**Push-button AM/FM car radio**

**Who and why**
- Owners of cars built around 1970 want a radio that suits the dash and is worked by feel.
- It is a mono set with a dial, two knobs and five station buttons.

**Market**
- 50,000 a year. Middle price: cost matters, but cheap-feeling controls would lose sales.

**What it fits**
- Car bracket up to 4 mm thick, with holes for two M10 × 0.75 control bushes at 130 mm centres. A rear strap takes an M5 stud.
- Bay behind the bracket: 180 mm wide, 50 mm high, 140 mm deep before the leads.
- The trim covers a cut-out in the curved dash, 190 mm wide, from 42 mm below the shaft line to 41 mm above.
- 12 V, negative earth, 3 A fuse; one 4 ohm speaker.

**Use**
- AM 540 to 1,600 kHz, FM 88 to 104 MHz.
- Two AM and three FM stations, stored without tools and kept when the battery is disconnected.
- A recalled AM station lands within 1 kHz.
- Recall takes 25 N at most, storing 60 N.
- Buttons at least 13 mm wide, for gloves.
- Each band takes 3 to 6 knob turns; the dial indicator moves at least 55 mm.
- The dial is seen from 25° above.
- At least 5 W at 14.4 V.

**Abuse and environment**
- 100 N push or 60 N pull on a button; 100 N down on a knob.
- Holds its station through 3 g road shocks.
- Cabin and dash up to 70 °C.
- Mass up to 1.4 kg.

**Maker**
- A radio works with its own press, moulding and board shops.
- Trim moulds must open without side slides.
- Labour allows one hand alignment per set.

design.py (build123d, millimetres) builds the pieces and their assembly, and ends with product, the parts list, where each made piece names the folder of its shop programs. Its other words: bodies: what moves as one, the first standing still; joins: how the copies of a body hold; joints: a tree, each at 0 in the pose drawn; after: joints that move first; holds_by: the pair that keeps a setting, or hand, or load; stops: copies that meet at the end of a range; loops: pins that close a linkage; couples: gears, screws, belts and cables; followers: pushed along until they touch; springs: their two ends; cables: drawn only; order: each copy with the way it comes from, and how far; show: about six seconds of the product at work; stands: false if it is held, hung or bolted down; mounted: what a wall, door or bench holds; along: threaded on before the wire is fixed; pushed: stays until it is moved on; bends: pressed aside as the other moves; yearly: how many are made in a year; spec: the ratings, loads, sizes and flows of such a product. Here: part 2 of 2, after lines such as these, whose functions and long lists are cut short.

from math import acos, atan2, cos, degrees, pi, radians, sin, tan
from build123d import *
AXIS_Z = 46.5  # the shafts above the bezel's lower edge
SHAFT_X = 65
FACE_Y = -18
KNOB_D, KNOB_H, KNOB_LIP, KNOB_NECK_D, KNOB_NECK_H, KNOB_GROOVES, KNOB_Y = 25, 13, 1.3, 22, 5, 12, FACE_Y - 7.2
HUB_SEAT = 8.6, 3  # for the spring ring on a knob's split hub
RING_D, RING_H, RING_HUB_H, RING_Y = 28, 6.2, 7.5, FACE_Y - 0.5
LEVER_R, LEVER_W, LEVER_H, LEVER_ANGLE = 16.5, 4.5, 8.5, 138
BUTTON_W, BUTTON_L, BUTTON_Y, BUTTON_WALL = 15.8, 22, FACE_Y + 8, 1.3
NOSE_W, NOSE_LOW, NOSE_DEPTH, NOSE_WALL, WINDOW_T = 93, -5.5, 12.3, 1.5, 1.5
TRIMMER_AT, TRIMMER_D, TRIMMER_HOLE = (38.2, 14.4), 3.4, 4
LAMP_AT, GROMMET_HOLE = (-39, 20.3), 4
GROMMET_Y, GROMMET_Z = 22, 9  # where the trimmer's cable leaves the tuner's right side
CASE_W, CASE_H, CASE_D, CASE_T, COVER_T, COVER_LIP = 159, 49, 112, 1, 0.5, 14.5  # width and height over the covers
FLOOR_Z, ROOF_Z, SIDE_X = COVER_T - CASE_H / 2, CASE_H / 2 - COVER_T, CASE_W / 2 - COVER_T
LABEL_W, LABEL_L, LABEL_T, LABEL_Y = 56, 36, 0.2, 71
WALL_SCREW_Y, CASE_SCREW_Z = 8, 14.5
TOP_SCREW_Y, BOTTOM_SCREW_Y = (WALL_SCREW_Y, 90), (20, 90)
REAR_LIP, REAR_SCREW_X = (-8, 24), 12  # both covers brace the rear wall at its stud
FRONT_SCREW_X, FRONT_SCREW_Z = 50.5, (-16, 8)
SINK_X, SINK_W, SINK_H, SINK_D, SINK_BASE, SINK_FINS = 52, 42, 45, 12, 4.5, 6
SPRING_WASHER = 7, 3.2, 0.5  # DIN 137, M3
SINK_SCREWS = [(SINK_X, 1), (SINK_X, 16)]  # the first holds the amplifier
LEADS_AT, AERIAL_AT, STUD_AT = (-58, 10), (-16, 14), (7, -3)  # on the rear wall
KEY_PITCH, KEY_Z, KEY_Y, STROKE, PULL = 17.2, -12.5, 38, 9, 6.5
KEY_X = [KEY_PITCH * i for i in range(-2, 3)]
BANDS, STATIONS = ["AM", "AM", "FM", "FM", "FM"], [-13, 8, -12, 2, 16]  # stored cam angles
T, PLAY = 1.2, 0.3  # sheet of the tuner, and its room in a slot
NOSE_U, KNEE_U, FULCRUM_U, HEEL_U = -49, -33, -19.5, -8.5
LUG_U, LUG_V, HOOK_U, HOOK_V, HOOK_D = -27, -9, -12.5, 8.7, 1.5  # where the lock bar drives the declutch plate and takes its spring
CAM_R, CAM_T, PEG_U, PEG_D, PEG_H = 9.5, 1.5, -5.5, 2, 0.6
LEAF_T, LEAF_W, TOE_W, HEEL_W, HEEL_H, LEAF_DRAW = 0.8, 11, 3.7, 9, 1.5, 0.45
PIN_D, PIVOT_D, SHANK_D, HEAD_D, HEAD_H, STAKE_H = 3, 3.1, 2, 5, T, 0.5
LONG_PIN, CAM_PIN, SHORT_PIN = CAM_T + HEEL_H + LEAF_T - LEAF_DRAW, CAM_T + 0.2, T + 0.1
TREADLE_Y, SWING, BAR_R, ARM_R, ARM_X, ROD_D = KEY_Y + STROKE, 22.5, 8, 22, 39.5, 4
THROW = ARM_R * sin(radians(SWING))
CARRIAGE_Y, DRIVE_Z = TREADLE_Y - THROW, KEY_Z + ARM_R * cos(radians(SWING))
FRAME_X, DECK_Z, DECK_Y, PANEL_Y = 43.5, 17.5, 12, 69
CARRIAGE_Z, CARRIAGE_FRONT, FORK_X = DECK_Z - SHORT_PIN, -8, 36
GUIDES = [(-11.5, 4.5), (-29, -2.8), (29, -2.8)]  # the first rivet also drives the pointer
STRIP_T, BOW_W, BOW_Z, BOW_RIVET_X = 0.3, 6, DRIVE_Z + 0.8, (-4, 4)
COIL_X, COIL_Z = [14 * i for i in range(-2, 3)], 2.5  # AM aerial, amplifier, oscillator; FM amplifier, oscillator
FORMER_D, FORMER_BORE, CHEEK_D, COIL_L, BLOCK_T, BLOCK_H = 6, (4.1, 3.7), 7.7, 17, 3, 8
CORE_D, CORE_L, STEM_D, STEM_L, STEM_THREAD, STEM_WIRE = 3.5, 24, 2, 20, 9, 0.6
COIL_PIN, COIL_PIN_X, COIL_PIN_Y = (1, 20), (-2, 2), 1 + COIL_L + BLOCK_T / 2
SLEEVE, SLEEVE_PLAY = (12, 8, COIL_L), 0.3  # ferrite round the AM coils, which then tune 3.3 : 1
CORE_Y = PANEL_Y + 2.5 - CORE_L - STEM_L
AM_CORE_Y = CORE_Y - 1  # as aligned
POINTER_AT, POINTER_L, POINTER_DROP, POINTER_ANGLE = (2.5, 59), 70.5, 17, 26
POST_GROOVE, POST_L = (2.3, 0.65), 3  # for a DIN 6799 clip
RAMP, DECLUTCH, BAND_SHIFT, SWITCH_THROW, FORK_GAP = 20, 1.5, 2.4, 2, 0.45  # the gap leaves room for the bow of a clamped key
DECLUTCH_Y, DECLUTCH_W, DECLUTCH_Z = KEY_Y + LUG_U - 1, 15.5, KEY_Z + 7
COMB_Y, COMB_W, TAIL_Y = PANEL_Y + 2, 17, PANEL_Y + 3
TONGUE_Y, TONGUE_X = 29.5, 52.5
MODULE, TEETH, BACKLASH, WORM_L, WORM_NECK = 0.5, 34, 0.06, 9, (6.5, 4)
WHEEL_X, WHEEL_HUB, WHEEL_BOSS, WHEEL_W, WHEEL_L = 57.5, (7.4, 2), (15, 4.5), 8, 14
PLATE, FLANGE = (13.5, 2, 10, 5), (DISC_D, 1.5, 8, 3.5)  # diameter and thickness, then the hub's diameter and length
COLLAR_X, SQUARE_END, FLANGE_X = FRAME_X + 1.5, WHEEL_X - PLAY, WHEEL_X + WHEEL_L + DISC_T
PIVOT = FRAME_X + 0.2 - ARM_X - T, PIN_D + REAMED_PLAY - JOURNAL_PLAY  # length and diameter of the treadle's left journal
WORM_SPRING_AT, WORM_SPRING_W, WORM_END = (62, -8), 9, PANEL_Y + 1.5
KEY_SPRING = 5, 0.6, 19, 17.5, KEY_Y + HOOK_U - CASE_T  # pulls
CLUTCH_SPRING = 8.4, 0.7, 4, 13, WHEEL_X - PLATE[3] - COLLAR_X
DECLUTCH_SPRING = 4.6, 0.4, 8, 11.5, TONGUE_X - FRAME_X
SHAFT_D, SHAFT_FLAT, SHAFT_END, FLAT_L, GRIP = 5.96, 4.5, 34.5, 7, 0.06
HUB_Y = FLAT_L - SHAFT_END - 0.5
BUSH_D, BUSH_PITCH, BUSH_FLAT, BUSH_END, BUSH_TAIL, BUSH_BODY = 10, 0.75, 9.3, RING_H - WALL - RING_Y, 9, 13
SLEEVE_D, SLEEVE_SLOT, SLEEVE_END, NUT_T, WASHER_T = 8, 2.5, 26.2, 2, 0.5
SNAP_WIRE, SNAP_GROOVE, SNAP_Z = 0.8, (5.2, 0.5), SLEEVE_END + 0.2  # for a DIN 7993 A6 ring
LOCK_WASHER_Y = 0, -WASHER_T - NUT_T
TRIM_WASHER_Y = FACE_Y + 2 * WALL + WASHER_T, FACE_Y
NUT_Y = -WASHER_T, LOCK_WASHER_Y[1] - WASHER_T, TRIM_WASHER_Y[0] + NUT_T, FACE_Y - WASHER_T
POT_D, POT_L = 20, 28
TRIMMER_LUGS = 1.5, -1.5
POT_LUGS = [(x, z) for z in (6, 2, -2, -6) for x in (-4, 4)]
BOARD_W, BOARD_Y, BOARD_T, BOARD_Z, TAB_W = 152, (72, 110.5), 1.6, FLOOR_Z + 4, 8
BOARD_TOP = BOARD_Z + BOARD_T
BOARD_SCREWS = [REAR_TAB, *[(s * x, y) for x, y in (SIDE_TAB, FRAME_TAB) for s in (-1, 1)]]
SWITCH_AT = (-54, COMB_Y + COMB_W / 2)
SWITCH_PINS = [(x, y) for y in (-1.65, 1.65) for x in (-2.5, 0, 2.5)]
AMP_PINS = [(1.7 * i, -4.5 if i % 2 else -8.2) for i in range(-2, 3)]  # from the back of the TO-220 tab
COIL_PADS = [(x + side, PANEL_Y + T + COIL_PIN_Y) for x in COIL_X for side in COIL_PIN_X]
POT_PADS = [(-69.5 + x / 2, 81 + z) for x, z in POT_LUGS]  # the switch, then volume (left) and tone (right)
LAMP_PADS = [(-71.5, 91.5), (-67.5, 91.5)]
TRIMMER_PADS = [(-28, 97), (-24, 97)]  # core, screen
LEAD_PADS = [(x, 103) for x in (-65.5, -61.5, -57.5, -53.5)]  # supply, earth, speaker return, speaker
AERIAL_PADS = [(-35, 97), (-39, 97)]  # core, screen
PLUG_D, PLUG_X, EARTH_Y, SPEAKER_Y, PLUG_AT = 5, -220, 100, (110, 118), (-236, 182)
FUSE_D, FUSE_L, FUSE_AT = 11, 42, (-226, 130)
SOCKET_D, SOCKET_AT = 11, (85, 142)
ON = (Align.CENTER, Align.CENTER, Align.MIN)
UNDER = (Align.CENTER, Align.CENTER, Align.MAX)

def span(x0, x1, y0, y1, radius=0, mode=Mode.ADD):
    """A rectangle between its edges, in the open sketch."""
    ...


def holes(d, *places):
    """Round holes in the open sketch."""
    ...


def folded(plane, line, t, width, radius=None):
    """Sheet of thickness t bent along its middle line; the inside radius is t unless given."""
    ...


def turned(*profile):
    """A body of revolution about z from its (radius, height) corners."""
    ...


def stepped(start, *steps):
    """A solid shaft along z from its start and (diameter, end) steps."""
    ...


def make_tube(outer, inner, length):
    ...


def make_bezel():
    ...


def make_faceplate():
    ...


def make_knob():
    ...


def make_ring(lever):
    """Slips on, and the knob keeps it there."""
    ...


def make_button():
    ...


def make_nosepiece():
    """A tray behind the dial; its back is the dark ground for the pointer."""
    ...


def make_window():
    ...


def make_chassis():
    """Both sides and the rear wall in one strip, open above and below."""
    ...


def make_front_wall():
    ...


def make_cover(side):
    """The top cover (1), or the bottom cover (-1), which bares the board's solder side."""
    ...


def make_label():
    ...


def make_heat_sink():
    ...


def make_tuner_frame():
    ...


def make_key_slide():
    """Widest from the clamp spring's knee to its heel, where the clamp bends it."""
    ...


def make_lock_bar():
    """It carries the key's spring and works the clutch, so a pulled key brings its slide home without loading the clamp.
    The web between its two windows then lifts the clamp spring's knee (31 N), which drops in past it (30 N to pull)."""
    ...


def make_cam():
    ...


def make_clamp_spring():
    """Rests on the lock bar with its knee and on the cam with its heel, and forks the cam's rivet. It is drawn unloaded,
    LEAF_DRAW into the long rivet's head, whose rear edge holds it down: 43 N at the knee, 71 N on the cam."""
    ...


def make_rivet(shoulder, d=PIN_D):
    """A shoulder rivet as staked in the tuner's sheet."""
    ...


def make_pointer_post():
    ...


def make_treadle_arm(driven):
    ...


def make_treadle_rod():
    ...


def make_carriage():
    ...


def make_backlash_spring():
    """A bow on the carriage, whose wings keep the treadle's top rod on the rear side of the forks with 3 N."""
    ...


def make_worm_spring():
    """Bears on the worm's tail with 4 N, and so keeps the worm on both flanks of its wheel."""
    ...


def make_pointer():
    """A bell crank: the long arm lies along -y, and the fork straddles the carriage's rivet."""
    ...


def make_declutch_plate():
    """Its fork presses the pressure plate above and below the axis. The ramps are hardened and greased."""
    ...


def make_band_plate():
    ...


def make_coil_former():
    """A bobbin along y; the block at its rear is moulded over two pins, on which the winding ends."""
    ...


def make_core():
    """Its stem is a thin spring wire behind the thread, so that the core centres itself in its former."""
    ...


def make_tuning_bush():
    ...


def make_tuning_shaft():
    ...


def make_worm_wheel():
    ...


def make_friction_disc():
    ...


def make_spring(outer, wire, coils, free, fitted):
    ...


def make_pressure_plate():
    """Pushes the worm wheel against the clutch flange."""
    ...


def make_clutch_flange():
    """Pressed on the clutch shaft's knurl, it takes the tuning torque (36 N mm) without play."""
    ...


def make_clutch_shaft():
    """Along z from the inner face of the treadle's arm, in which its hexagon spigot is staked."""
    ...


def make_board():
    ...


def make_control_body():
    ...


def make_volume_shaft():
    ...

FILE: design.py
def make_tone_shaft():
    with BuildPart() as shaft:
        add(stepped(-8, (SLEEVE_D, SLEEVE_END)))
        Hole(SHAFT_D / 2 + 0.03)
        with Locations((0, 0, BUSH_END)):  # the ring's keys stand on the floor of this slot
            Box(SLEEVE_SLOT, SLEEVE_D, SLEEVE_END - BUSH_END, align=ON, mode=Mode.SUBTRACT)
    return shaft.part


def make_trimmer_body():
    with BuildPart() as body:
        Cylinder(3.6, 6, align=UNDER)
        Hole(1.03, 5)
        with Locations(*[(0, z, -6) for z in TRIMMER_LUGS]):
            Box(2, 0.5, 3, align=UNDER)
    return body.part

def make_trimmer_spindle():
    end = CASE_T + NOSE_DEPTH + WINDOW_T
    with BuildPart() as spindle:
        add(stepped(-5, (2, 0), (TRIMMER_D, end)))
        with Locations((0, 0, end)):
            Box(TRIMMER_D, 0.6, 1, align=UNDER, mode=Mode.SUBTRACT)
    return spindle.part


def make_lamp():
    with BuildPart() as lamp:
        add(stepped(-4, (2.5, 6)))
        fillet(lamp.edges().sort_by(Axis.Z)[-1], 1.1)
    return lamp.part


def make_grommet():
    with BuildPart() as grommet:
        add(stepped(-CASE_T - 1.2, (6.5, -CASE_T), (GROMMET_HOLE, 0), (6.5, 1.2)))
        Hole(1.25)
    return grommet.part


def make_strain_relief():
    with BuildPart() as bushing:
        add(turned((2.5, -8.4), (4.1, -8.4), (5.5, -1.1), (4.9, -1.1), (4.9, 0), (2.5, 0)))
        Box(12, 8.8, 20, mode=Mode.INTERSECT)
        add(make_tube(13, 5, 5.6))
        Box(13, 11.4, 20, mode=Mode.INTERSECT)
        Box(12, 0.3, 8.4, align=UNDER, mode=Mode.SUBTRACT)
    return bushing.part


def make_switch_body():
    with BuildPart() as body:
        Box(9, 6.6, 3.5, align=ON)
        with Locations((0, 0, 1.5)):
            Box(2.2 + SWITCH_THROW, 1.7, 2, align=ON, mode=Mode.SUBTRACT)
            Box(4.2 + SWITCH_THROW, 4.2, 1.4, align=ON, mode=Mode.SUBTRACT)
        with Locations(*SWITCH_PINS):
            Box(0.6, 0.4, 3.2, align=UNDER)
    return body.part


def make_switch_lever():
    with BuildPart() as lever:
        Box(4, 4, 1.3, align=ON)
        Box(2, 1.5, 5.95, align=ON)
    return lever.part


def make_amplifier():
    """TO-220 with five leads; the origin is the tab's hole, on its back."""
    board = BOARD_TOP - SINK_SCREWS[0][1]
    with BuildPart() as amp:
        with BuildSketch(Plane.XZ):
            span(-5, 5, -12.5, 2.8)
            holes(3.7, (0, 0))
        extrude(amount=1.3)
        with BuildSketch(Plane.XZ):
            span(-5, 5, -12.5, -3.5)
        extrude(amount=4.5)
        for x, y in AMP_PINS:
            add(folded(Plane.YZ.offset(x - 0.4), [(-2.6, -12), (-2.6, -14.5), (y, -14.5), (y, board - 3)], 0.4, 0.8))
    return amp.part


def make_bullet():
    with BuildPart() as bullet:
        add(stepped(0, (PLUG_D, 12), (4, 21)))
        fillet(bullet.edges().sort_by(Axis.Z)[-1], 1.5)
    return bullet.part


def make_bullet_socket():
    with BuildPart() as socket:
        add(stepped(0, (PLUG_D, 24)))
        with Locations((0, 0, 24)):
            Hole(2, 10)
    return socket.part


def make_earth_ring():
    with BuildPart() as ring:
        add(stepped(0, (PLUG_D, 10)))
        with BuildSketch(Plane.YZ):
            span(-1.5, 1.5, 9, 13)
            with Locations((0, 16)):
                Circle(4.2)
            holes(5.3, (0, 16))
        extrude(amount=0.4, both=True)
    return ring.part


def make_fuse_holder():
    with BuildPart() as holder:
        add(stepped(0, (6, 3), (FUSE_D - 1.5, 24), (FUSE_D, FUSE_L - 3), (6, FUSE_L)))
    return holder.part


def make_aerial_socket():
    with BuildPart() as socket:
        add(stepped(0, (7, 8), (SOCKET_D, 40)))
        with Locations((0, 0, 40)):
            CounterBoreHole(1.6, 4.75, 16, 28)
    return socket.part


def make_nut():
    with BuildPart() as nut:
        with BuildSketch():
            RegularPolygon(6, 6, major_radius=False)
            holes(BUSH_D, (0, 0))
        extrude(amount=NUT_T)
    return nut.part


def make_lock_washer():
    with BuildPart() as washer:
        with BuildSketch():
            Circle(8)
            holes(BUSH_D + 0.2, (0, 0))
            with PolarLocations(BUSH_D / 2, 9):
                Rectangle(3, 1.4, mode=Mode.SUBTRACT)
        extrude(amount=WASHER_T)
    return washer.part


def make_knob_ring():
    d, length = HUB_SEAT
    with BuildPart() as ring:
        add(make_tube(d + 0.8, d, length))
        with Locations((0, d / 2)):
            Box(1, 2, length, align=ON, mode=Mode.SUBTRACT)
    return ring.part


def make_screw(d, length, tip):
    with BuildPart() as screw:
        add(turned((0, -length), (d / 2 - tip / 2, -length), (d / 2, tip - length), (d / 2, 0), (2.75, 0), (2.75, 2.4), (0, 2.4)))
        fillet(screw.edges().sort_by(Axis.Z)[-1], 1.1)
        with Locations((0, 0, 2.4)):
            for angle in (0, 90):
                Box(3, 0.7, 1.4, rotation=(0, 0, angle), align=UNDER, mode=Mode.SUBTRACT)
    return screw.part


def make_clip(groove, outer, t):
    with BuildPart() as clip:
        add(make_tube(outer, groove, t))
        with Locations((outer / 2, 0)):
            Box(outer, 0.85 * groove, 2 * t, mode=Mode.SUBTRACT)
    return clip.part


def make_snap_ring():
    with BuildPart() as ring:
        Torus((SNAP_GROOVE[0] + SNAP_WIRE) / 2, SNAP_WIRE / 2, major_angle=330)
    return ring.part


def make_spring_rivet():
    grip, r, h = T + STRIP_T, 1.75, 1.2
    with BuildPart() as rivet:
        with BuildSketch(Plane.XZ):
            with BuildLine():
                Polyline((r, 0), (SHANK_D / 2, 0), (SHANK_D / 2, -grip), (r, -grip))
                Line((0, h), (0, -grip - h))
                for top, seat in ((h, 0), (-grip - h, -grip)):
                    TangentArc((0, top), (r, seat), tangent=(1, 0))
            make_face()
        revolve(axis=Axis.Z)
    return rivet.part


# ---- Placing

def point(x, y, z):
    return [x, y, z + AXIS_Z]


def at(x=0, y=0, z=0):
    return Pos(*point(x, y, z))


def forward(x, y, z, turn=0):
    return at(x, y, z) * Rot(90, 0, 0) * Rot(0, 0, turn)


def rearward(x, y, z):
    return at(x, y, z) * Rot(-90, 0, 0)


def rightward(x, y, z, turn=0):
    return at(x, y, z) * Plane.YZ.location * Rot(0, 0, turn)


def on_key(x, u=0, level=0, turn=0):
    """On the left face of the slide whose button is at x."""
    return rightward(x + T / 2 - level, KEY_Y + u, KEY_Z, turn) * Rot(180, 0, 0)


def outward(side, x, y, z):
    return at(side * x, y, z) * Rot(0, 90 * side, 0)


if __name__ == "__main__":
    knob, button, nut, washer = make_knob(), make_button(), make_nut(), make_lock_washer()
    slide, bar, cam, leaf = make_key_slide(), make_lock_bar(), make_cam(), make_clamp_spring()
    long_rivet, cam_rivet, short_rivet, rod = make_rivet(LONG_PIN), make_rivet(CAM_PIN), make_rivet(SHORT_PIN), make_treadle_rod()
    key_spring, former, core = make_spring(*KEY_SPRING), make_coil_former(), make_core()
    am_winding, fm_winding, relief = make_tube(FORMER_D + 0.3, FORMER_D, COIL_L), make_tube(FORMER_D + 1.2, FORMER_D, COIL_L), make_strain_relief()
    tapping, screw = make_screw(2.9, 6.5, 2.3), make_screw(3, 6, 0.4)
    sink_seats = [forward(x, CASE_D - CASE_T - tab, z) for (x, z), tab in zip(SINK_SCREWS, (1.3, 0))]
    treadle, bow = rightward(0, TREADLE_Y, KEY_Z, SWING), rearward(0, CARRIAGE_Y + CARRIAGE_FRONT + T / 2, BOW_Z)
    assembly = Compound(children=[
        at() * make_chassis(),  # Chassis-1
        at() * make_front_wall(),  # Front wall-1
        at() * make_cover(1),  # Cover-1
        at() * make_cover(-1),  # Bottom cover-1
        at(0, LABEL_Y, CASE_H / 2) * make_label(),  # Label-1
        at(SINK_X, CASE_D, ROOF_Z) * make_heat_sink(),  # Heat sink-1
        forward(0, FACE_Y, 0) * make_bezel(),  # Bezel-1
        forward(0, FACE_Y, 0) * make_faceplate(),  # Faceplate-1
        forward(0, 0, 0) * make_nosepiece(),  # Nosepiece-1
        forward(0, -NOSE_DEPTH, 0) * make_window(),  # Dial window-1
        *[forward(s * SHAFT_X, KNOB_Y, 0) * knob for s in (-1, 1)],  # Knob
        *[forward(s * SHAFT_X, HUB_Y, 0) * make_knob_ring() for s in (-1, 1)],  # Knob ring

        forward(-SHAFT_X, RING_Y, 0, LEVER_ANGLE) * make_ring(True),  # Tone ring-1
        forward(SHAFT_X, RING_Y, 0) * make_ring(False),  # Plain ring-1
        *[forward(x, BUTTON_Y, KEY_Z) * button for x in KEY_X],  # Button
        at() * make_tuner_frame(),  # Tuner frame-1
        *[on_key(x, level=-T) * slide for x in KEY_X],  # Key slide
        *[on_key(x) * bar for x in KEY_X],  # Lock bar
        *[on_key(x, turn=a) * cam for x, a in zip(KEY_X, STATIONS)],  # Memory cam
        *[on_key(x, level=CAM_T + HEEL_H) * leaf for x in KEY_X],  # Clamp spring
        *[on_key(x) * cam_rivet for x in KEY_X],  # Cam rivet
        *[on_key(x, FULCRUM_U) * long_rivet for x in KEY_X],  # Long rivet
        outward(-1, ARM_X + T, TREADLE_Y, KEY_Z) * make_rivet(*PIVOT),  # Treadle pivot-1
        *[rearward(x, CASE_T, KEY_Z - HOOK_V) * key_spring for x in KEY_X],  # Key spring
        treadle * Pos(0, 0, -ARM_X - T) * make_treadle_arm(False),  # Left arm-1
        treadle * Pos(0, 0, ARM_X) * make_treadle_arm(True),  # Right arm-1
        *[treadle * Pos(0, v) * rod for v in (-BAR_R, BAR_R, ARM_R)],  # Treadle rod
        treadle * Pos(0, 0, ARM_X) * make_clutch_shaft(),  # Clutch shaft-1
        treadle * Pos(0, 0, COLLAR_X) * make_spring(*CLUTCH_SPRING),  # Clutch spring-1
        treadle * Pos(0, 0, WHEEL_X) * Rot(180, 0, 0) * make_pressure_plate(),  # Pressure plate-1
        rightward(WHEEL_X, TREADLE_Y, KEY_Z) * make_worm_wheel(),  # Worm wheel-1
        treadle * Pos(0, 0, WHEEL_X + WHEEL_L) * make_friction_disc(),  # Friction disc-1
        treadle * Pos(0, 0, FLANGE_X) * make_clutch_flange(),  # Clutch flange-1
        at(0, CARRIAGE_Y, CARRIAGE_Z) * make_carriage(),  # Carriage-1
        bow * make_backlash_spring(),  # Backlash spring-1
        *[bow * Pos(x, 0, STRIP_T) * make_spring_rivet() for x in BOW_RIVET_X],  # Spring rivet
        *[at(x, CARRIAGE_Y + y, CARRIAGE_Z) * short_rivet for x, y in GUIDES],  # Short rivet
        at(*POINTER_AT, DECK_Z) * make_pointer_post(),  # Pointer post-1
        at(*POINTER_AT, DECK_Z) * Rot(0, 0, POINTER_ANGLE) * make_pointer(),  # Pointer-1
        at(*POINTER_AT, DECK_Z + SHORT_PIN) * make_clip(POST_GROOVE[0], 6, 0.6),  # Pointer clip-1
        *[at(x, PANEL_Y + T, COIL_Z) * former for x in COIL_X],  # Coil former
        *[at(*pad, COIL_Z - BLOCK_H / 2 - COIL_PIN[1]) * stepped(0, COIL_PIN) for pad in COIL_PADS],  # Coil pin
        *[rearward(x, PANEL_Y + T + 1, COIL_Z) * am_winding for x in COIL_X[:3]],  # AM winding
        *[rearward(x, PANEL_Y + T + 1, COIL_Z) * fm_winding for x in COIL_X[3:]],  # FM winding
        *[rearward(x, PANEL_Y, COIL_Z) * make_tube(*SLEEVE) for x in COIL_X[:3]],  # Ferrite sleeve
        *[rearward(x, AM_CORE_Y, COIL_Z) * core for x in COIL_X[:3]],  # AM core
        *[rearward(x, CORE_Y, COIL_Z) * core for x in COIL_X[3:]],  # FM core
        at(0, 0, DECLUTCH_Z) * make_declutch_plate(),  # Declutch plate-1
        rightward(FRAME_X, TONGUE_Y, DECLUTCH_Z + T / 2) * make_spring(*DECLUTCH_SPRING),  # Declutch spring-1
        at(0, 0, KEY_Z) * make_band_plate(),  # Band plate-1
        forward(SHAFT_X, 0, 0) * make_tuning_bush(),  # Tuning bush-1
        forward(SHAFT_X, 0, 0) * make_tuning_shaft(),  # Tuning shaft-1
        rearward(SHAFT_X, BUSH_TAIL, 0) * make_tube(12, 6.4, WASHER_T),  # Wave washer-1
        forward(SHAFT_X, -SNAP_Z, 0) * make_snap_ring(),  # Shaft clip-1
        rightward(FRAME_X, *WORM_SPRING_AT) * make_worm_spring(),  # Worm spring-1
        rightward(FRAME_X + STRIP_T, *WORM_SPRING_AT) * tapping,  # Spring screw-1
        forward(-SHAFT_X, 0, 0) * make_control_body(),  # Control body-1
        forward(-SHAFT_X, 0, 0, LEVER_ANGLE) * make_tone_shaft(),  # Tone shaft-1
        forward(-SHAFT_X, 0, 0) * make_volume_shaft(),  # Volume shaft-1
        *[forward(s * SHAFT_X, y, 0) * nut for y in NUT_Y for s in (-1, 1)],  # Nut
        *[forward(s * SHAFT_X, y, 0) * washer for y in LOCK_WASHER_Y for s in (-1, 1)],  # Lock washer
        *[forward(s * SHAFT_X, y, 0) * make_tube(18, BUSH_D + 0.2, WASHER_T) for y in TRIM_WASHER_Y for s in (-1, 1)],  # Trim washer
        forward(TRIMMER_AT[0], CASE_T, TRIMMER_AT[1]) * make_trimmer_body(),  # Trimmer body-1
        forward(TRIMMER_AT[0], CASE_T, TRIMMER_AT[1], 55) * make_trimmer_spindle(),  # Trimmer spindle-1
        forward(LAMP_AT[0], 0, LAMP_AT[1]) * make_grommet(),  # Grommet-1
        rightward(FRAME_X - (T - CASE_T) / 2, GROMMET_Y, GROMMET_Z) * make_grommet(),  # Grommet-2
        forward(LAMP_AT[0], 0, LAMP_AT[1]) * make_lamp(),  # Dial lamp-1
        at(0, 0, BOARD_Z) * make_board(),  # Circuit board-1
        at(*SWITCH_AT, BOARD_TOP) * make_switch_body(),  # Band switch-1
        at(SWITCH_AT[0] - SWITCH_THROW / 2, SWITCH_AT[1], BOARD_TOP + 1.55) * make_switch_lever(),  # Switch lever-1
        at(SINK_X, CASE_D - CASE_T, SINK_SCREWS[0][1]) * make_amplifier(),  # Amplifier-1
        *[seat * make_tube(*SPRING_WASHER) for seat in sink_seats],  # Spring washer
        *[seat * Pos(0, 0, SPRING_WASHER[2]) * screw for seat in sink_seats],  # Sink screw
        *[rearward(x, CASE_D, z) * relief for x, z in (LEADS_AT, AERIAL_AT)],  # Strain relief
        rearward(STUD_AT[0], CASE_D - CASE_T, STUD_AT[1]) * stepped(-0.8, (8, 0), (5.06, CASE_T), (5, 12)),  # Rear stud-1
        *[at(*place, BOARD_Z) * Rot(180, 0, 0) * tapping for place in BOARD_SCREWS],  # Board screw
        *[forward(s * FRONT_SCREW_X, y, z) * tapping for y, z in zip((0, -NOSE_WALL), FRONT_SCREW_Z) for s in (-1, 1)],  # Front screw
        *[outward(s, SIDE_X, WALL_SCREW_Y, -CASE_SCREW_Z) * tapping for s in (-1, 1)],  # Case screw
        *[outward(s, CASE_W / 2, y, CASE_SCREW_Z) * tapping for y in TOP_SCREW_Y for s in (-1, 1)],  # Case screw
        *[outward(s, CASE_W / 2, y, -CASE_SCREW_Z) * tapping for y in BOTTOM_SCREW_Y for s in (-1, 1)],  # Case screw
        *[rearward(REAR_SCREW_X, CASE_D + COVER_T, s * CASE_SCREW_Z) * tapping for s in (1, -1)],  # Case screw
        rearward(*FUSE_AT, FUSE_D / 2 - AXIS_Z) * make_fuse_holder(),  # Fuse holder-1
        outward(-1, -PLUG_AT[0], PLUG_AT[1], PLUG_D / 2 - AXIS_Z) * make_bullet(),  # Bullet plug-1
        outward(-1, -PLUG_X, EARTH_Y, PLUG_D / 2 - AXIS_Z) * make_earth_ring(),  # Earth ring-1
        *[outward(-1, -PLUG_X, y, PLUG_D / 2 - AXIS_Z) * make_bullet_socket() for y in SPEAKER_Y],  # Bullet socket
        rightward(*SOCKET_AT, SOCKET_D / 2 - AXIS_Z) * make_aerial_socket(),  # Aerial socket-1
    ])

X, Y, Z = [1, 0, 0], [0, 1, 0], [0, 0, 1]
LEFT, FRONT, DOWN = [-1, 0, 0], [0, -1, 0], [0, 0, -1]
KEYS = range(1, len(KEY_X) + 1)
WINDINGS, CORES = [[f"{band} {part}-{n}" for band, count in (("AM", 3), ("FM", 2)) for n in range(1, count + 1)] for part in ("winding", "core")]
TREADLE_AXIS, ON_FLOOR = point(SHAFT_X, TREADLE_Y, KEY_Z), PLUG_D / 2 - AXIS_Z
CONTROL = "volume and tone potentiometer 2 x 50k with switch 12 V 3 A, concentric shafts, bush M10x0.75"
TRIMMER = "trimmer capacitor 10-80 pF with slotted spindle"
SWITCH = "two-pole changeover slide switch with detent, 12 V 0.3 A, 2 mm travel"


def made(name, material, finish, **more):
    return {name: {"folder": name.lower().replace(" ", "_"), "material": material, "finish": finish, **more}}


def bought(name, what, material, finish, **more):
    return {name: {"bought": what, "material": material, "finish": finish, **more}}


def thread(male, d, pitch, start, end):
    return [{"male": male, "d": d, "pitch": pitch, "from": [0, 0, start], "to": [0, 0, end]}]


def copies(name, *numbers):
    return [f"{name}-{n}" for n in numbers]


def put(names, way, travel=40):
    return {"put": [names] if isinstance(names, str) else names, "from": way, "travel": travel}


def cable(d, finish, *places):
    """Through (x, y, z, direction) places."""
    return {"d": d, "finish": finish, "through": [["frame", point(x, y, z), way] for x, y, z, way in places]}


def lead(n, finish, *places):
    """Lead n from its pad through the strain relief, and on through places."""
    x, z = LEADS_AT[0] + (-1, 1)[n // 2], LEADS_AT[1] + (1, -1)[n % 2]
    return cable(2, finish, (*LEAD_PADS[n], BOARD_TOP, Z), (x, CASE_D - 16 + n % 2 * 2, z - 7, Z), (x, CASE_D - 9, z, Y), (x, CASE_D + 7, z, Y), *places)


def key_steps(n):
    """The key goes in low, under the declutch plate, and is raised before its tail enters the rear panel."""
    return [{"group": f"key {n}", "steps": [
        {"put": [f"Key slide-{n}"]}, put(f"Memory cam-{n}", LEFT), put(f"Cam rivet-{n}", LEFT), put(f"Lock bar-{n}", LEFT), put(f"Clamp spring-{n}", LEFT),
        put(f"Long rivet-{n}", LEFT)]}, {"put": [f"@key {n}"], "path": [[0, -4, 0], [0, 0, -3], [0, -80, 0]]}]


def coil_steps(n, winding):
    steps = [{"put": [f"Coil former-{n}"]}, put(copies("Coil pin", 2 * n - 1, 2 * n), DOWN), {"put": [winding], "in_place": "wound"}]
    return [{"group": f"coil {n}", "steps": steps + [put(f"Ferrite sleeve-{n}", FRONT)] * winding.startswith("AM")}, put(f"@coil {n}", Y)]


def recall(n, treadle):
    """A press of key n: it opens the clutch, its cam turns the treadle from its angle to the station, and it springs back."""
    station = STATIONS[n - 1]
    touch = STROKE - 0.4 - BAR_R * sin(radians(abs(treadle - station))) / cos(radians(station))
    return [{"move": {f"push {n}": touch}, "seconds": 0.4, "steady": True},
            {"move": {f"push {n}": STROKE, "clutch slip": SWING - station}, "seconds": 0.6, "steady": True},
            {"move": {f"push {n}": 0}, "seconds": 0.4}]


product = {
    "name": "Push-button car radio",
    "yearly": 50000,
    "pieces": {
        **made("Chassis", "galvanised steel DX51D", "zinc steel"),
        **made("Front wall", "galvanised steel DX51D", "zinc steel"),
        **made("Cover", "galvanised steel DX51D", "zinc steel"),
        **made("Bottom cover", "galvanised steel DX51D", "zinc steel"),
        **made("Label", "PET", "#e4e2d4 plastic"),
        **made("Heat sink", "aluminium 6063-T6", "aluminium"),
        **made("Bezel", "ABS", "#1e2022 plastic"),
        **made("Faceplate", "ABS", "#2a2b2e plastic"),
        **made("Nosepiece", "ABS", "#2a2b2e plastic"),
        **made("Dial window", "acrylic", "clear"),
        **made("Knob", "ABS", "#262626 plastic"),
        **made("Tone ring", "ABS", "#1e2022 plastic"),
        **made("Plain ring", "ABS", "#1e2022 plastic"),
        **made("Button", "ABS", "#1e2022 plastic"),
        **made("Tuner frame", "galvanised steel DX51D", "zinc steel"),
        **made("Key slide", "steel C45", "blackened steel"),
        **made("Lock bar", "steel C45", "blackened steel"),
        **made("Memory cam", "steel DC01", "zinc steel"),
        **made("Clamp spring", "spring steel", "blackened steel", flexible=True),
        **made("Long rivet", "cold-heading steel C10C", "zinc steel", set=True),
        **made("Cam rivet", "cold-heading steel C10C", "zinc steel", set=True),
        **made("Pointer post", "cold-heading steel C10C", "zinc steel", set=True),
        **made("Short rivet", "cold-heading steel C10C", "zinc steel", set=True),
        **made("Key spring", "spring steel", "steel"),
        **made("Left arm", "steel DC01", "zinc steel"),
        **made("Right arm", "steel DC01", "zinc steel"),
        **made("Treadle rod", "cold-heading steel C10C", "zinc steel", set=True),
        **made("Treadle pivot", "cold-heading steel C10C", "zinc steel", set=True),
        **made("Clutch shaft", "cold-heading steel C10C", "zinc steel", set=True),
        **made("Clutch spring", "spring steel", "steel"),
        **made("Pressure plate", "sintered steel", "steel"),
        **made("Clutch flange", "sintered steel", "steel"),
        **made("Friction disc", "rubber NBR", "black rubber"),
        **made("Worm wheel", "PA6", "#e8e2cc plastic"),
        **made("Carriage", "steel DC01", "zinc steel"),
        **made("Backlash spring", "spring steel", "blackened steel", flexible=True),
        **made("Worm spring", "spring steel", "blackened steel", flexible=True),
        **made("Pointer", "aluminium 5052-H32", "#f0482c paint"),
        **made("Coil former", "PBT-GF30", "#e8e2cc plastic"),
        **made("Declutch plate", "steel DC01", "blackened steel"),
        **made("Declutch spring", "spring steel", "steel"),
        **made("Band plate", "steel DC01", "zinc steel"),
        **made("Tuning bush", "brass C360", "brass", threads=thread(True, BUSH_D, BUSH_PITCH, 0, BUSH_END)),
        **made("Tuning shaft", "free-cutting steel 11SMnPb30", "zinc steel"),
        **made("Circuit board", "FR4", "green plastic"),
        **bought("AM winding", "enamelled copper wire 0.08 mm", "copper", "copper", grams=0.2),
        **bought("FM winding", "enamelled copper wire 0.6 mm", "copper", "copper", grams=0.4),
        **bought("Ferrite sleeve", "ferrite tube 12 x 8 x 17", "ferrite", "dark grey plastic", grams=5.1),
        **bought("Coil pin", "tinned terminal pin 1 x 20", "brass", "nickel", grams=0.13),
        **bought("AM core", "ferrite tuning core 3.5 x 24, permeability 300, on a 0.6 spring-wire stem with M2 end", "ferrite", "dark grey plastic", grams=1.4, threads=thread(True, STEM_D, 0.4, 0, STEM_THREAD)),
        **bought("FM core", "iron powder tuning core 3.5 x 24, permeability 5, on a 0.6 spring-wire stem with M2 end", "iron", "dark grey plastic", grams=1.4, threads=thread(True, STEM_D, 0.4, 0, STEM_THREAD)),
        **bought("Knob ring", "knob spring clip, band 0.4 x 3, free bore 8", "spring steel", "blackened steel", grams=0.25),
        **bought("Control body", CONTROL, "zinc steel", "zinc steel", grams=32, threads=thread(True, BUSH_D, BUSH_PITCH, -CASE_T, BUSH_END - 0.2)),
        **bought("Tone shaft", CONTROL, "brass", "brass", grams=5),
        **bought("Volume shaft", CONTROL, "brass", "brass", grams=9),
        **bought("Trimmer body", TRIMMER, "brass", "nickel", grams=1.5),
        **bought("Trimmer spindle", TRIMMER, "brass", "nickel", grams=1),
        **bought("Band switch", SWITCH, "zinc steel", "zinc steel", grams=0.5),
        **bought("Switch lever", SWITCH, "pom", "black plastic", grams=0.04),
        **bought("Amplifier", "audio amplifier TDA2003, TO-220-5", "copper", "black plastic", grams=2),
        **bought("Dial lamp", "wire-ended lamp 14 V 0.7 W", "glass", "clear", grams=0.2),
        **bought("Grommet", "rubber grommet for a 4 mm hole, 4 x 2.5, 1 mm panel", "rubber", "black rubber", grams=0.1),
        **bought("Strain relief", "strain relief bushing, hole 10 x 9, round cord 5", "pa6", "black plastic", grams=0.95),
        **bought("Nut", "thin panel nut M10x0.75, hexagon 12, 2 thick, brass", "brass", "nickel", grams=0.9, threads=thread(False, BUSH_D, BUSH_PITCH, 0, NUT_T)),
        **bought("Lock washer", "internal-tooth lock washer for M10 control bushes, 10.2 x 16 x 0.5", "steel", "zinc steel", grams=0.4),
        **bought("Bullet plug", "insulated bullet terminal 4 mm, 12 V 10 A", "brass", "nickel", grams=1),
        **bought("Bullet socket", "insulated bullet receptacle 4 mm, 12 V 10 A", "brass", "black plastic", grams=1),
        **bought("Earth ring", "crimp ring terminal M5, 0.5-1.5 mm2", "copper", "nickel", grams=0.8),
        **bought("Fuse holder", "in-line bayonet fuse holder with glass fuse 5 x 20, 3 A", "pa6", "black plastic", grams=5),
        **bought("Trim washer", "plain washer for M10 control bushes, 10.2 x 18 x 0.5", "steel", "zinc steel", grams=0.7),
        **bought("Aerial socket", "in-line car aerial socket DIN 41585", "brass", "black plastic", grams=9),
        **bought("Rear stud", "press-in stud M5 x 12 with knurled neck", "steel", "zinc steel", grams=2, threads=thread(True, 5, 0.8, 2, 12)),
        **bought("Wave washer", "light wave spring 6.4 x 12, strip 0.1, free height 1.2, 10 N at 0.5", "spring steel", "blackened steel", grams=0.1),
        **bought("Shaft clip", "round wire snap ring DIN 7993 A6, on a shaft 6, wire 0.8", "spring steel", "steel", grams=0.07, flexible=True),
        "Pointer clip": {"bought": "DIN6799 2.3"},
        "Spring rivet": {"bought": "RIVET 2x1.5"},
        "Sink screw": {"bought": "ISO7045 M3x6"},
        "Spring washer": {"bought": "DIN137 M3"},
        **{name: {"bought": "TAPPING 2.9x6.5"} for name in ("Board screw", "Front screw", "Case screw", "Spring screw")},
    },

    "bodies": {
        "frame": ["Chassis-1"],
        "volume": ["Volume shaft-1", "Knob-1", "Knob ring-1"],
        "tone": ["Tone shaft-1", "Tone ring-1"],
        "trimmer": ["Trimmer spindle-1"],
        "tuning": ["Tuning shaft-1", "Knob-2", "Knob ring-2", "Shaft clip-1"],
        "wheel": ["Worm wheel-1", "Friction disc-1"],
        "treadle": ["Left arm-1", "Right arm-1", *copies("Treadle rod", 1, 2, 3), "Treadle pivot-1", "Clutch shaft-1", "Clutch flange-1"],
        "pressure plate": ["Pressure plate-1"],
        "carriage": ["Carriage-1", *copies("Short rivet", 1, 2, 3), *CORES, "Backlash spring-1", *copies("Spring rivet", 1, 2)],
        "pointer": ["Pointer-1"],
        "declutch plate": ["Declutch plate-1"],
        "band plate": ["Band plate-1"],
        "switch lever": ["Switch lever-1"],
        **{f"slide {n}": [f"Key slide-{n}", f"Clamp spring-{n}", f"Cam rivet-{n}", f"Long rivet-{n}"] for n in KEYS},
        **{f"button {n}": [f"Lock bar-{n}", f"Button-{n}"] for n in KEYS},
        **{f"cam {n}": [f"Memory cam-{n}"] for n in KEYS},
    },
    "joins": [
        ["Label-1", "Cover-1", "glue"], ["Dial window-1", "Nosepiece-1", "glue"], ["Friction disc-1", "Worm wheel-1", "glue"],
        ["Knob-1", "Volume shaft-1", "press"], ["Knob-2", "Tuning shaft-1", "press"], *[[f"Knob ring-{n}", f"Knob-{n}", "clamp"] for n in (1, 2)],
        ["Clutch flange-1", "Clutch shaft-1", "press"],  # on a knurl
        ["Rear stud-1", "Chassis-1", "press"], ["Dial lamp-1", "Grommet-1", "press"], ["Grommet-1", "Front wall-1", "snap"],
        ["Grommet-2", "Tuner frame-1", "snap"],  # its lips spread 0.1 each on this sheet
        ["Trimmer body-1", "Front wall-1", "solder"], ["Band switch-1", "Circuit board-1", "solder"], ["Amplifier-1", "Circuit board-1", "solder"],
        ["Treadle pivot-1", "Left arm-1", "stake"], ["Clutch shaft-1", "Right arm-1", "stake"], ["Pointer post-1", "Tuner frame-1", "stake"],
        *[[name, "Chassis-1", "snap"] for name in copies("Strain relief", 1, 2)],
        *[[name, "Carriage-1", "stake"] for name in copies("Short rivet", 1, 2, 3)],
        *[[name, arm, "stake"] for name in copies("Treadle rod", 1, 2, 3) for arm in ("Left arm-1", "Right arm-1")],
        *[[name, f"Key slide-{n}", "stake"] for n in KEYS for name in (f"Cam rivet-{n}", f"Long rivet-{n}")],
        *[[f"Button-{n}", f"Lock bar-{n}", "glue"] for n in KEYS],
        *[[name, "Carriage-1", "glue"] for name in CORES],  # locked with lacquer after alignment
        *[[name, "Tuner frame-1", "glue"] for name in copies("Ferrite sleeve", 1, 2, 3) + copies("Coil former", 4, 5)],  # all flush with the panel's front
        *[[name, f"Coil former-{n}", "glue"] for n, name in enumerate(WINDINGS, 1)],
        *[join for n in range(1, len(COIL_PADS) + 1) for join in ([f"Coil pin-{n}", f"Coil former-{(n + 1) // 2}", "overmould"], [f"Coil pin-{n}", "Circuit board-1", "solder"])],
        *[[f"Ferrite sleeve-{n}", f"Coil former-{n}", "glue"] for n in (1, 2, 3)],
    ],
    "joints": [
        {"name": "volume", "type": "hinge", "on": "frame", "moves": "volume", "at": point(-SHAFT_X, 0, 0), "axis": Y, "range": [0, 300], "holds_by": ["Volume shaft-1", "Control body-1"]},
        {"name": "tone", "type": "hinge", "on": "frame", "moves": "tone", "at": point(-SHAFT_X, 0, 0), "axis": Y, "range": [-100, 200], "holds_by": ["Tone shaft-1", "Control body-1"]},
        {"name": "trimmer", "type": "hinge", "on": "frame", "moves": "trimmer", "at": point(TRIMMER_AT[0], 0, TRIMMER_AT[1]), "axis": Y, "holds_by": ["Trimmer spindle-1", "Trimmer body-1"]},
        # The knob has no stop: this range is the band, and beyond its ends the clutch slips
        {"name": "tuning", "type": "hinge", "on": "frame", "moves": "tuning", "at": point(SHAFT_X, 0, 0), "axis": FRONT, "range": [0, 2 * SWING * TEETH], "after": {"clutch slip": 0},
         "holds_by": ["Wave washer-1", "Tuning shaft-1"]},
        {"name": "wheel", "type": "hinge", "on": "frame", "moves": "wheel", "at": TREADLE_AXIS, "axis": LEFT},
        # The clutch can slip without end; this range is the treadle's swing while the wheel stands
        {"name": "clutch slip", "type": "hinge", "on": "wheel", "moves": "treadle", "at": TREADLE_AXIS, "axis": LEFT, "range": [0, 2 * SWING], "holds_by": ["Friction disc-1", "Clutch flange-1"]},
        {"name": "clutch lift", "type": "slide", "on": "treadle", "moves": "pressure plate", "at": TREADLE_AXIS, "axis": LEFT, "range": [0, DECLUTCH - FORK_GAP]},
        {"name": "cores", "type": "slide", "on": "frame", "moves": "carriage", "at": point(0, CARRIAGE_Y, CARRIAGE_Z), "axis": Y, "range": [0, 2 * THROW]},
        {"name": "pointer", "type": "hinge", "on": "frame", "moves": "pointer", "at": point(*POINTER_AT, DECK_Z), "axis": DOWN},
        {"name": "declutch", "type": "slide", "on": "frame", "moves": "declutch plate", "at": point(0, DECLUTCH_Y, DECLUTCH_Z), "axis": LEFT, "range": [0, DECLUTCH]},
        {"name": "band", "type": "slide", "on": "frame", "moves": "band plate", "at": point(0, COMB_Y, KEY_Z), "axis": X, "range": [-0.05, BAND_SHIFT + 0.05]},
        {"name": "band switch", "type": "slide", "on": "frame", "moves": "switch lever", "at": point(*SWITCH_AT, KEY_Z), "axis": X, "range": [0, SWITCH_THROW],
         "holds_by": ["Switch lever-1", "Band switch-1"]},
        *[{"name": f"push {n}", "type": "slide", "on": "frame", "moves": f"slide {n}", "at": point(x, KEY_Y, KEY_Z), "axis": Y, "range": [0, STROKE],
           "after": {"clutch slip": SWING - a}} for n, x, a in zip(KEYS, KEY_X, STATIONS)],
        *[{"name": f"pull {n}", "type": "slide", "on": f"slide {n}", "moves": f"button {n}", "at": point(x, KEY_Y, KEY_Z), "axis": FRONT, "range": [0, PULL],
           "holds_by": [f"Clamp spring-{n}", f"Lock bar-{n}"]} for n, x in zip(KEYS, KEY_X)],
        # A cam is held only while its button is locked; pulled out, it is free and the treadle sets it
        *[{"name": f"store {n}", "type": "hinge", "on": f"slide {n}", "moves": f"cam {n}", "at": point(x, KEY_Y, KEY_Z), "axis": X, "range": [-SWING - a, SWING - a],
           "after": {f"pull {n}": PULL}, "holds_by": [f"Clamp spring-{n}", f"Memory cam-{n}"]} for n, x, a in zip(KEYS, KEY_X, STATIONS)],
    ],
    "stops": [
        *[{"joint": "cores", "at": end, "between": ["Short rivet-1", "Tuner frame-1"]} for end in (0, 2 * THROW)],
        *[{"joint": f"push {n}", "at": 0, "between": [f"Key slide-{n}", "Front wall-1"]} for n in KEYS],
        *[{"joint": f"push {n}", "at": STROKE, "between": [f"Memory cam-{n}", "Treadle rod-1"]} for n in KEYS],
        *[{"joint": f"pull {n}", "at": end, "between": [f"Lock bar-{n}", f"Long rivet-{n}"]} for n in KEYS for end in (0, PULL)],
    ],
    "loops": [
        {"between": ["carriage", "treadle"], "type": "slot", "at": point(0, CARRIAGE_Y, DRIVE_Z), "axis": X, "along": Z},
        {"between": ["pointer", "carriage"], "type": "slot", "at": point(GUIDES[0][0], CARRIAGE_Y + GUIDES[0][1], DECK_Z + T / 2), "axis": Z,
         "along": [GUIDES[0][0] - POINTER_AT[0], CARRIAGE_Y + GUIDES[0][1] - POINTER_AT[1], 0]},
    ],
    "couples": [{"follows": "wheel", "drive": "tuning", "ratio": 1 / TEETH, "between": ["Worm wheel-1", "Tuning shaft-1"]}],
    "followers": [
        {"joint": "declutch", "between": ["Declutch plate-1", *copies("Lock bar", *KEYS)], "toward": -1},
        {"joint": "clutch lift", "between": ["Pressure plate-1", "Declutch plate-1", "Worm wheel-1"], "toward": -1},
        {"joint": "band", "between": ["Band plate-1", *copies("Key slide", *KEYS)], "pushed": True},
        {"joint": "band switch", "between": ["Switch lever-1", "Band plate-1"], "pushed": True},
    ],
    "bends": [["Backlash spring-1", "Treadle rod-3"], ["Worm spring-1", "Tuning shaft-1"], *[[f"Clamp spring-{n}", f"Lock bar-{n}"] for n in KEYS]],
    "springs": [
        *[{"copy": f"Key spring-{n}", "from": ["frame", point(x, CASE_T, KEY_Z - HOOK_V)], "to": [f"button {n}", point(x, KEY_Y + HOOK_U, KEY_Z - HOOK_V)]} for n, x in zip(KEYS, KEY_X)],
        {"copy": "Clutch spring-1", "from": ["treadle", point(COLLAR_X, TREADLE_Y, KEY_Z)], "to": ["pressure plate", point(WHEEL_X - PLATE[3], TREADLE_Y, KEY_Z)]},
        {"copy": "Declutch spring-1", "from": ["frame", point(FRAME_X, TONGUE_Y, DECLUTCH_Z + T / 2)], "to": ["declutch plate", point(TONGUE_X, TONGUE_Y, DECLUTCH_Z + T / 2)]},
    ],
    "cables": [
        # Supply through its fuse, earth, the speaker's pair and the aerial
        lead(0, "#1560d0 plastic", (-80, 131, 11, LEFT), (-155, 125, 10, LEFT), (-188, 114, 10, [-3, -1, -1]), (*FUSE_AT, FUSE_D / 2 - AXIS_Z, Y)),
        cable(2, "#1560d0 plastic", (FUSE_AT[0], FUSE_AT[1] + FUSE_L, FUSE_D / 2 - AXIS_Z, Y), (*PLUG_AT, ON_FLOOR, LEFT)),
        lead(1, "black plastic", (-75, 126, 11, [-3, 0, 1]), (-107, 120, 22, [-3, -1, 0]), (-116, 101, 18, [-1, -3, -2]), (-130, 96, 0, [-2, 0, -1]), (-152, 103, -8, [-2, 1, -1]),
             (-170, 110, -19, [-3, 0, -1]), (-192, 110, -20, [-3, 0, -1]), (PLUG_X, EARTH_Y, ON_FLOOR, LEFT)),
        *[lead(n, "black plastic", (-85, 134 + dy, -5, [-2, 0, -1]), (-154, 110 + dy, -21.5, [-3, -1, 0]), (-190, 109 + dy, -21.5, [-3, 1, -1]), (PLUG_X, y, ON_FLOOR, LEFT))
          for n, dy, y in zip((2, 3), (-2, 0), SPEAKER_Y)],
        cable(5, "black plastic", (AERIAL_AT[0], CASE_D - 11, AERIAL_AT[1], Y), (AERIAL_AT[0], CASE_D + 7, AERIAL_AT[1], Y), (-4, 130, 20, [3, 0, 1]), (32, 129, 26, X),
              (62, 130, 19, [1, 0.3, -1]), (68, 140, -20, DOWN), (*SOCKET_AT, SOCKET_D / 2 - AXIS_Z, X)),
        # Inside: the aerial's tails, coils, controls, lamp and trimmer
        *[cable(1, finish, (AERIAL_AT[0], CASE_D - 11, AERIAL_AT[1] + dz, FRONT), (*pad, BOARD_TOP, DOWN))
          for pad, dz, finish in zip(AERIAL_PADS, (0, -2), ("white plastic", "copper"))],
        *[cable(d, "copper", (x + side * 0.75, PANEL_Y + T + 0.5 + COIL_L, COIL_Z - 2.8, DOWN), (x + side, PANEL_Y + T + COIL_PIN_Y - 0.5, COIL_Z - BLOCK_H - 1.5, Y))
          for x, d in zip(COIL_X, (0.08, 0.08, 0.08, 0.6, 0.6)) for side in COIL_PIN_X],
        *[cable(1.6, "red plastic" if z == POT_LUGS[0][1] else "grey plastic", (x - SHAFT_X, CASE_T + POT_L + 4, z, Y), (pad[0], pad[1] - 12, z, Y), (*pad, BOARD_TOP, DOWN))
          for (x, z), pad in zip(POT_LUGS, POT_PADS)],
        *[cable(1, "yellow plastic", (LAMP_AT[0] + dx, 4, LAMP_AT[1], Y), (dx - 52, 25, LAMP_AT[1], [-1, 2, 0]), (pad[0], 78, 14, Y), (*pad, BOARD_TOP, DOWN))
          for pad, dx in zip(LAMP_PADS, (-0.6, 0.6))],
        *[cable(1, "white plastic", (TRIMMER_AT[0], 9, TRIMMER_AT[1] + dz, [-2, 0, -1]), (32, 15, GROMMET_Z + 1 + dz, Y),
                *[(x, GROMMET_Y, GROMMET_Z + 0.4 * dz, X) for x in (FRAME_X - T - 2, FRAME_X + 2)],
                (52, 31, GROMMET_Z + 3 + dz, [0, 4, 1]), (48, 80, TRIMMER_AT[1] + dz, Y), (30, 99, 19 + dz, LEFT),
                (pad[0] + 8, 99, 19 + dz, LEFT), (*pad, 8, DOWN), (*pad, BOARD_TOP, DOWN)) for pad, dz in zip(TRIMMER_PADS, TRIMMER_LUGS)],
    ],
    "order": [
        {"put": ["Chassis-1"]}, put("Rear stud-1", FRONT), put("Heat sink-1", Y), put("Spring washer-2", FRONT), put("Sink screw-2", FRONT), put(copies("Strain relief", 1, 2), Y),
        {"group": "board", "steps": [{"put": ["Circuit board-1"]}, put(["Band switch-1", "Switch lever-1"], Z), put("Amplifier-1", Z)]},
        put("@board", DOWN), put(copies("Board screw", 1, 2, 3), DOWN), put("Spring washer-1", FRONT), put("Sink screw-1", FRONT),
        {"group": "tuner", "steps": [
            {"put": ["Tuner frame-1"]}, put("Pointer post-1", Z), put("Grommet-2", X),
            {"group": "carriage", "steps": [{"put": ["Carriage-1"]}, put("Backlash spring-1", Y), put(copies("Spring rivet", 1, 2), Y)]},
            put("@carriage", DOWN, 50), put(copies("Short rivet", 1, 2, 3), Z),
            {"group": "treadle", "steps": [{"put": ["Left arm-1"]}, put(copies("Treadle rod", 1, 2, 3), X), put("Right arm-1", X)]},
            put("@treadle", DOWN), put("Clutch shaft-1", X), put("Treadle pivot-1", LEFT),  # both are staked on a horn that stands between the rods
            put("Clutch spring-1", X), put("Pressure plate-1", X),
            {"group": "declutch", "steps": [{"put": ["Declutch plate-1"]}, put("Declutch spring-1", LEFT, 20)]}, put("@declutch", X, 120),
            {"group": "wheel", "steps": [{"put": ["Worm wheel-1"]}, put("Friction disc-1", X)]}, put("@wheel", X), put("Clutch flange-1", X), put("Band plate-1", LEFT, 120),
            *[step for n, name in enumerate(WINDINGS, 1) for step in coil_steps(n, name)], put(CORES, Y, 70),
            *[step for n in KEYS for step in key_steps(n)], put("Tuning shaft-1", Z), put("Wave washer-1", FRONT, 60),
            {"group": "front", "steps": [
                {"put": ["Front wall-1"]}, put("Tuning bush-1", Y), put(["Control body-1", "Tone shaft-1", "Volume shaft-1"], Y, 50),
                put(copies("Lock washer", 1, 2), FRONT), put(copies("Nut", 1, 2), FRONT),
                put(["Trimmer body-1", "Trimmer spindle-1"], Y), put("Grommet-1", FRONT), put("Dial lamp-1", Y)]},
            put("@front", FRONT, 90), put(copies("Front screw", 1, 2), FRONT), put("Shaft clip-1", FRONT), put("Worm spring-1", Z), put("Spring screw-1", X),
            put(copies("Key spring", *KEYS), DOWN), put("Nosepiece-1", FRONT), put(copies("Front screw", 3, 4), FRONT), put("Pointer-1", Z), put("Pointer clip-1", LEFT, 8),
            put("Dial window-1", FRONT), put(copies("Button", *KEYS), FRONT)]},
        put("@tuner", Z, 60), put("Case screw-1", LEFT), put("Case screw-2", X), put(copies("Board screw", 4, 5), DOWN), put("Bottom cover-1", DOWN), put("Cover-1", Z),
        put(copies("Case screw", 3, 5, 7, 9), LEFT), put(copies("Case screw", 4, 6, 8, 10), X), put(copies("Case screw", 11, 12), Y), put("Label-1", Z),
        put(copies("Lock washer", 3, 4), FRONT), put(copies("Nut", 3, 4), FRONT), put(copies("Nut", 5, 6), FRONT), put(copies("Trim washer", 1, 2), FRONT),
        put("Bezel-1", FRONT, 60), put("Faceplate-1", FRONT), put(copies("Trim washer", 3, 4), FRONT), put(copies("Nut", 7, 8), FRONT), put(["Tone ring-1", "Plain ring-1"], FRONT),
        *[step for n in (1, 2) for step in ({"group": f"knob {n}", "steps": [{"put": [f"Knob-{n}"]}, put(f"Knob ring-{n}", Y)]}, put(f"@knob {n}", FRONT))],
        put(["Fuse holder-1", "Bullet plug-1", "Earth ring-1", *copies("Bullet socket", 1, 2)], Z), put("Aerial socket-1", X),
    ],
    "show": [
        {"move": {"volume": 150}, "seconds": 0.7}, {"light": True, "seconds": 0.3},
        *recall(1, SWING), *recall(5, STATIONS[0]),
        {"move": {"tuning": 1260, "clutch slip": SWING - STATIONS[4], "tone": 60}, "seconds": 2.2},
    ],
    "spec": {"volts": 12, "watts": 12, "grams": 980, "mates": [["Rear stud-1", "M5"], ["Tuning bush-1", "M10x0.75"]],
             "loads": [{"joint": "push 3", "newtons": 100}, {"joint": "pull 3", "newtons": 60}, {"on": "Knob-2", "newtons": 100, "way": DOWN}],
             "work": [{"drive": "tuning", "by": "finger", "out": "cores", "travel": 16.8}, {"drive": "tuning", "by": "finger", "out": "pointer", "travel": 52}]},
    "stands": False,
    "mounted": [*copies("Nut", 1, 2, 3, 4), "Rear stud-1"],  # the car's bracket, up to 4 thick, goes between these nuts, and a strap takes the stud
}
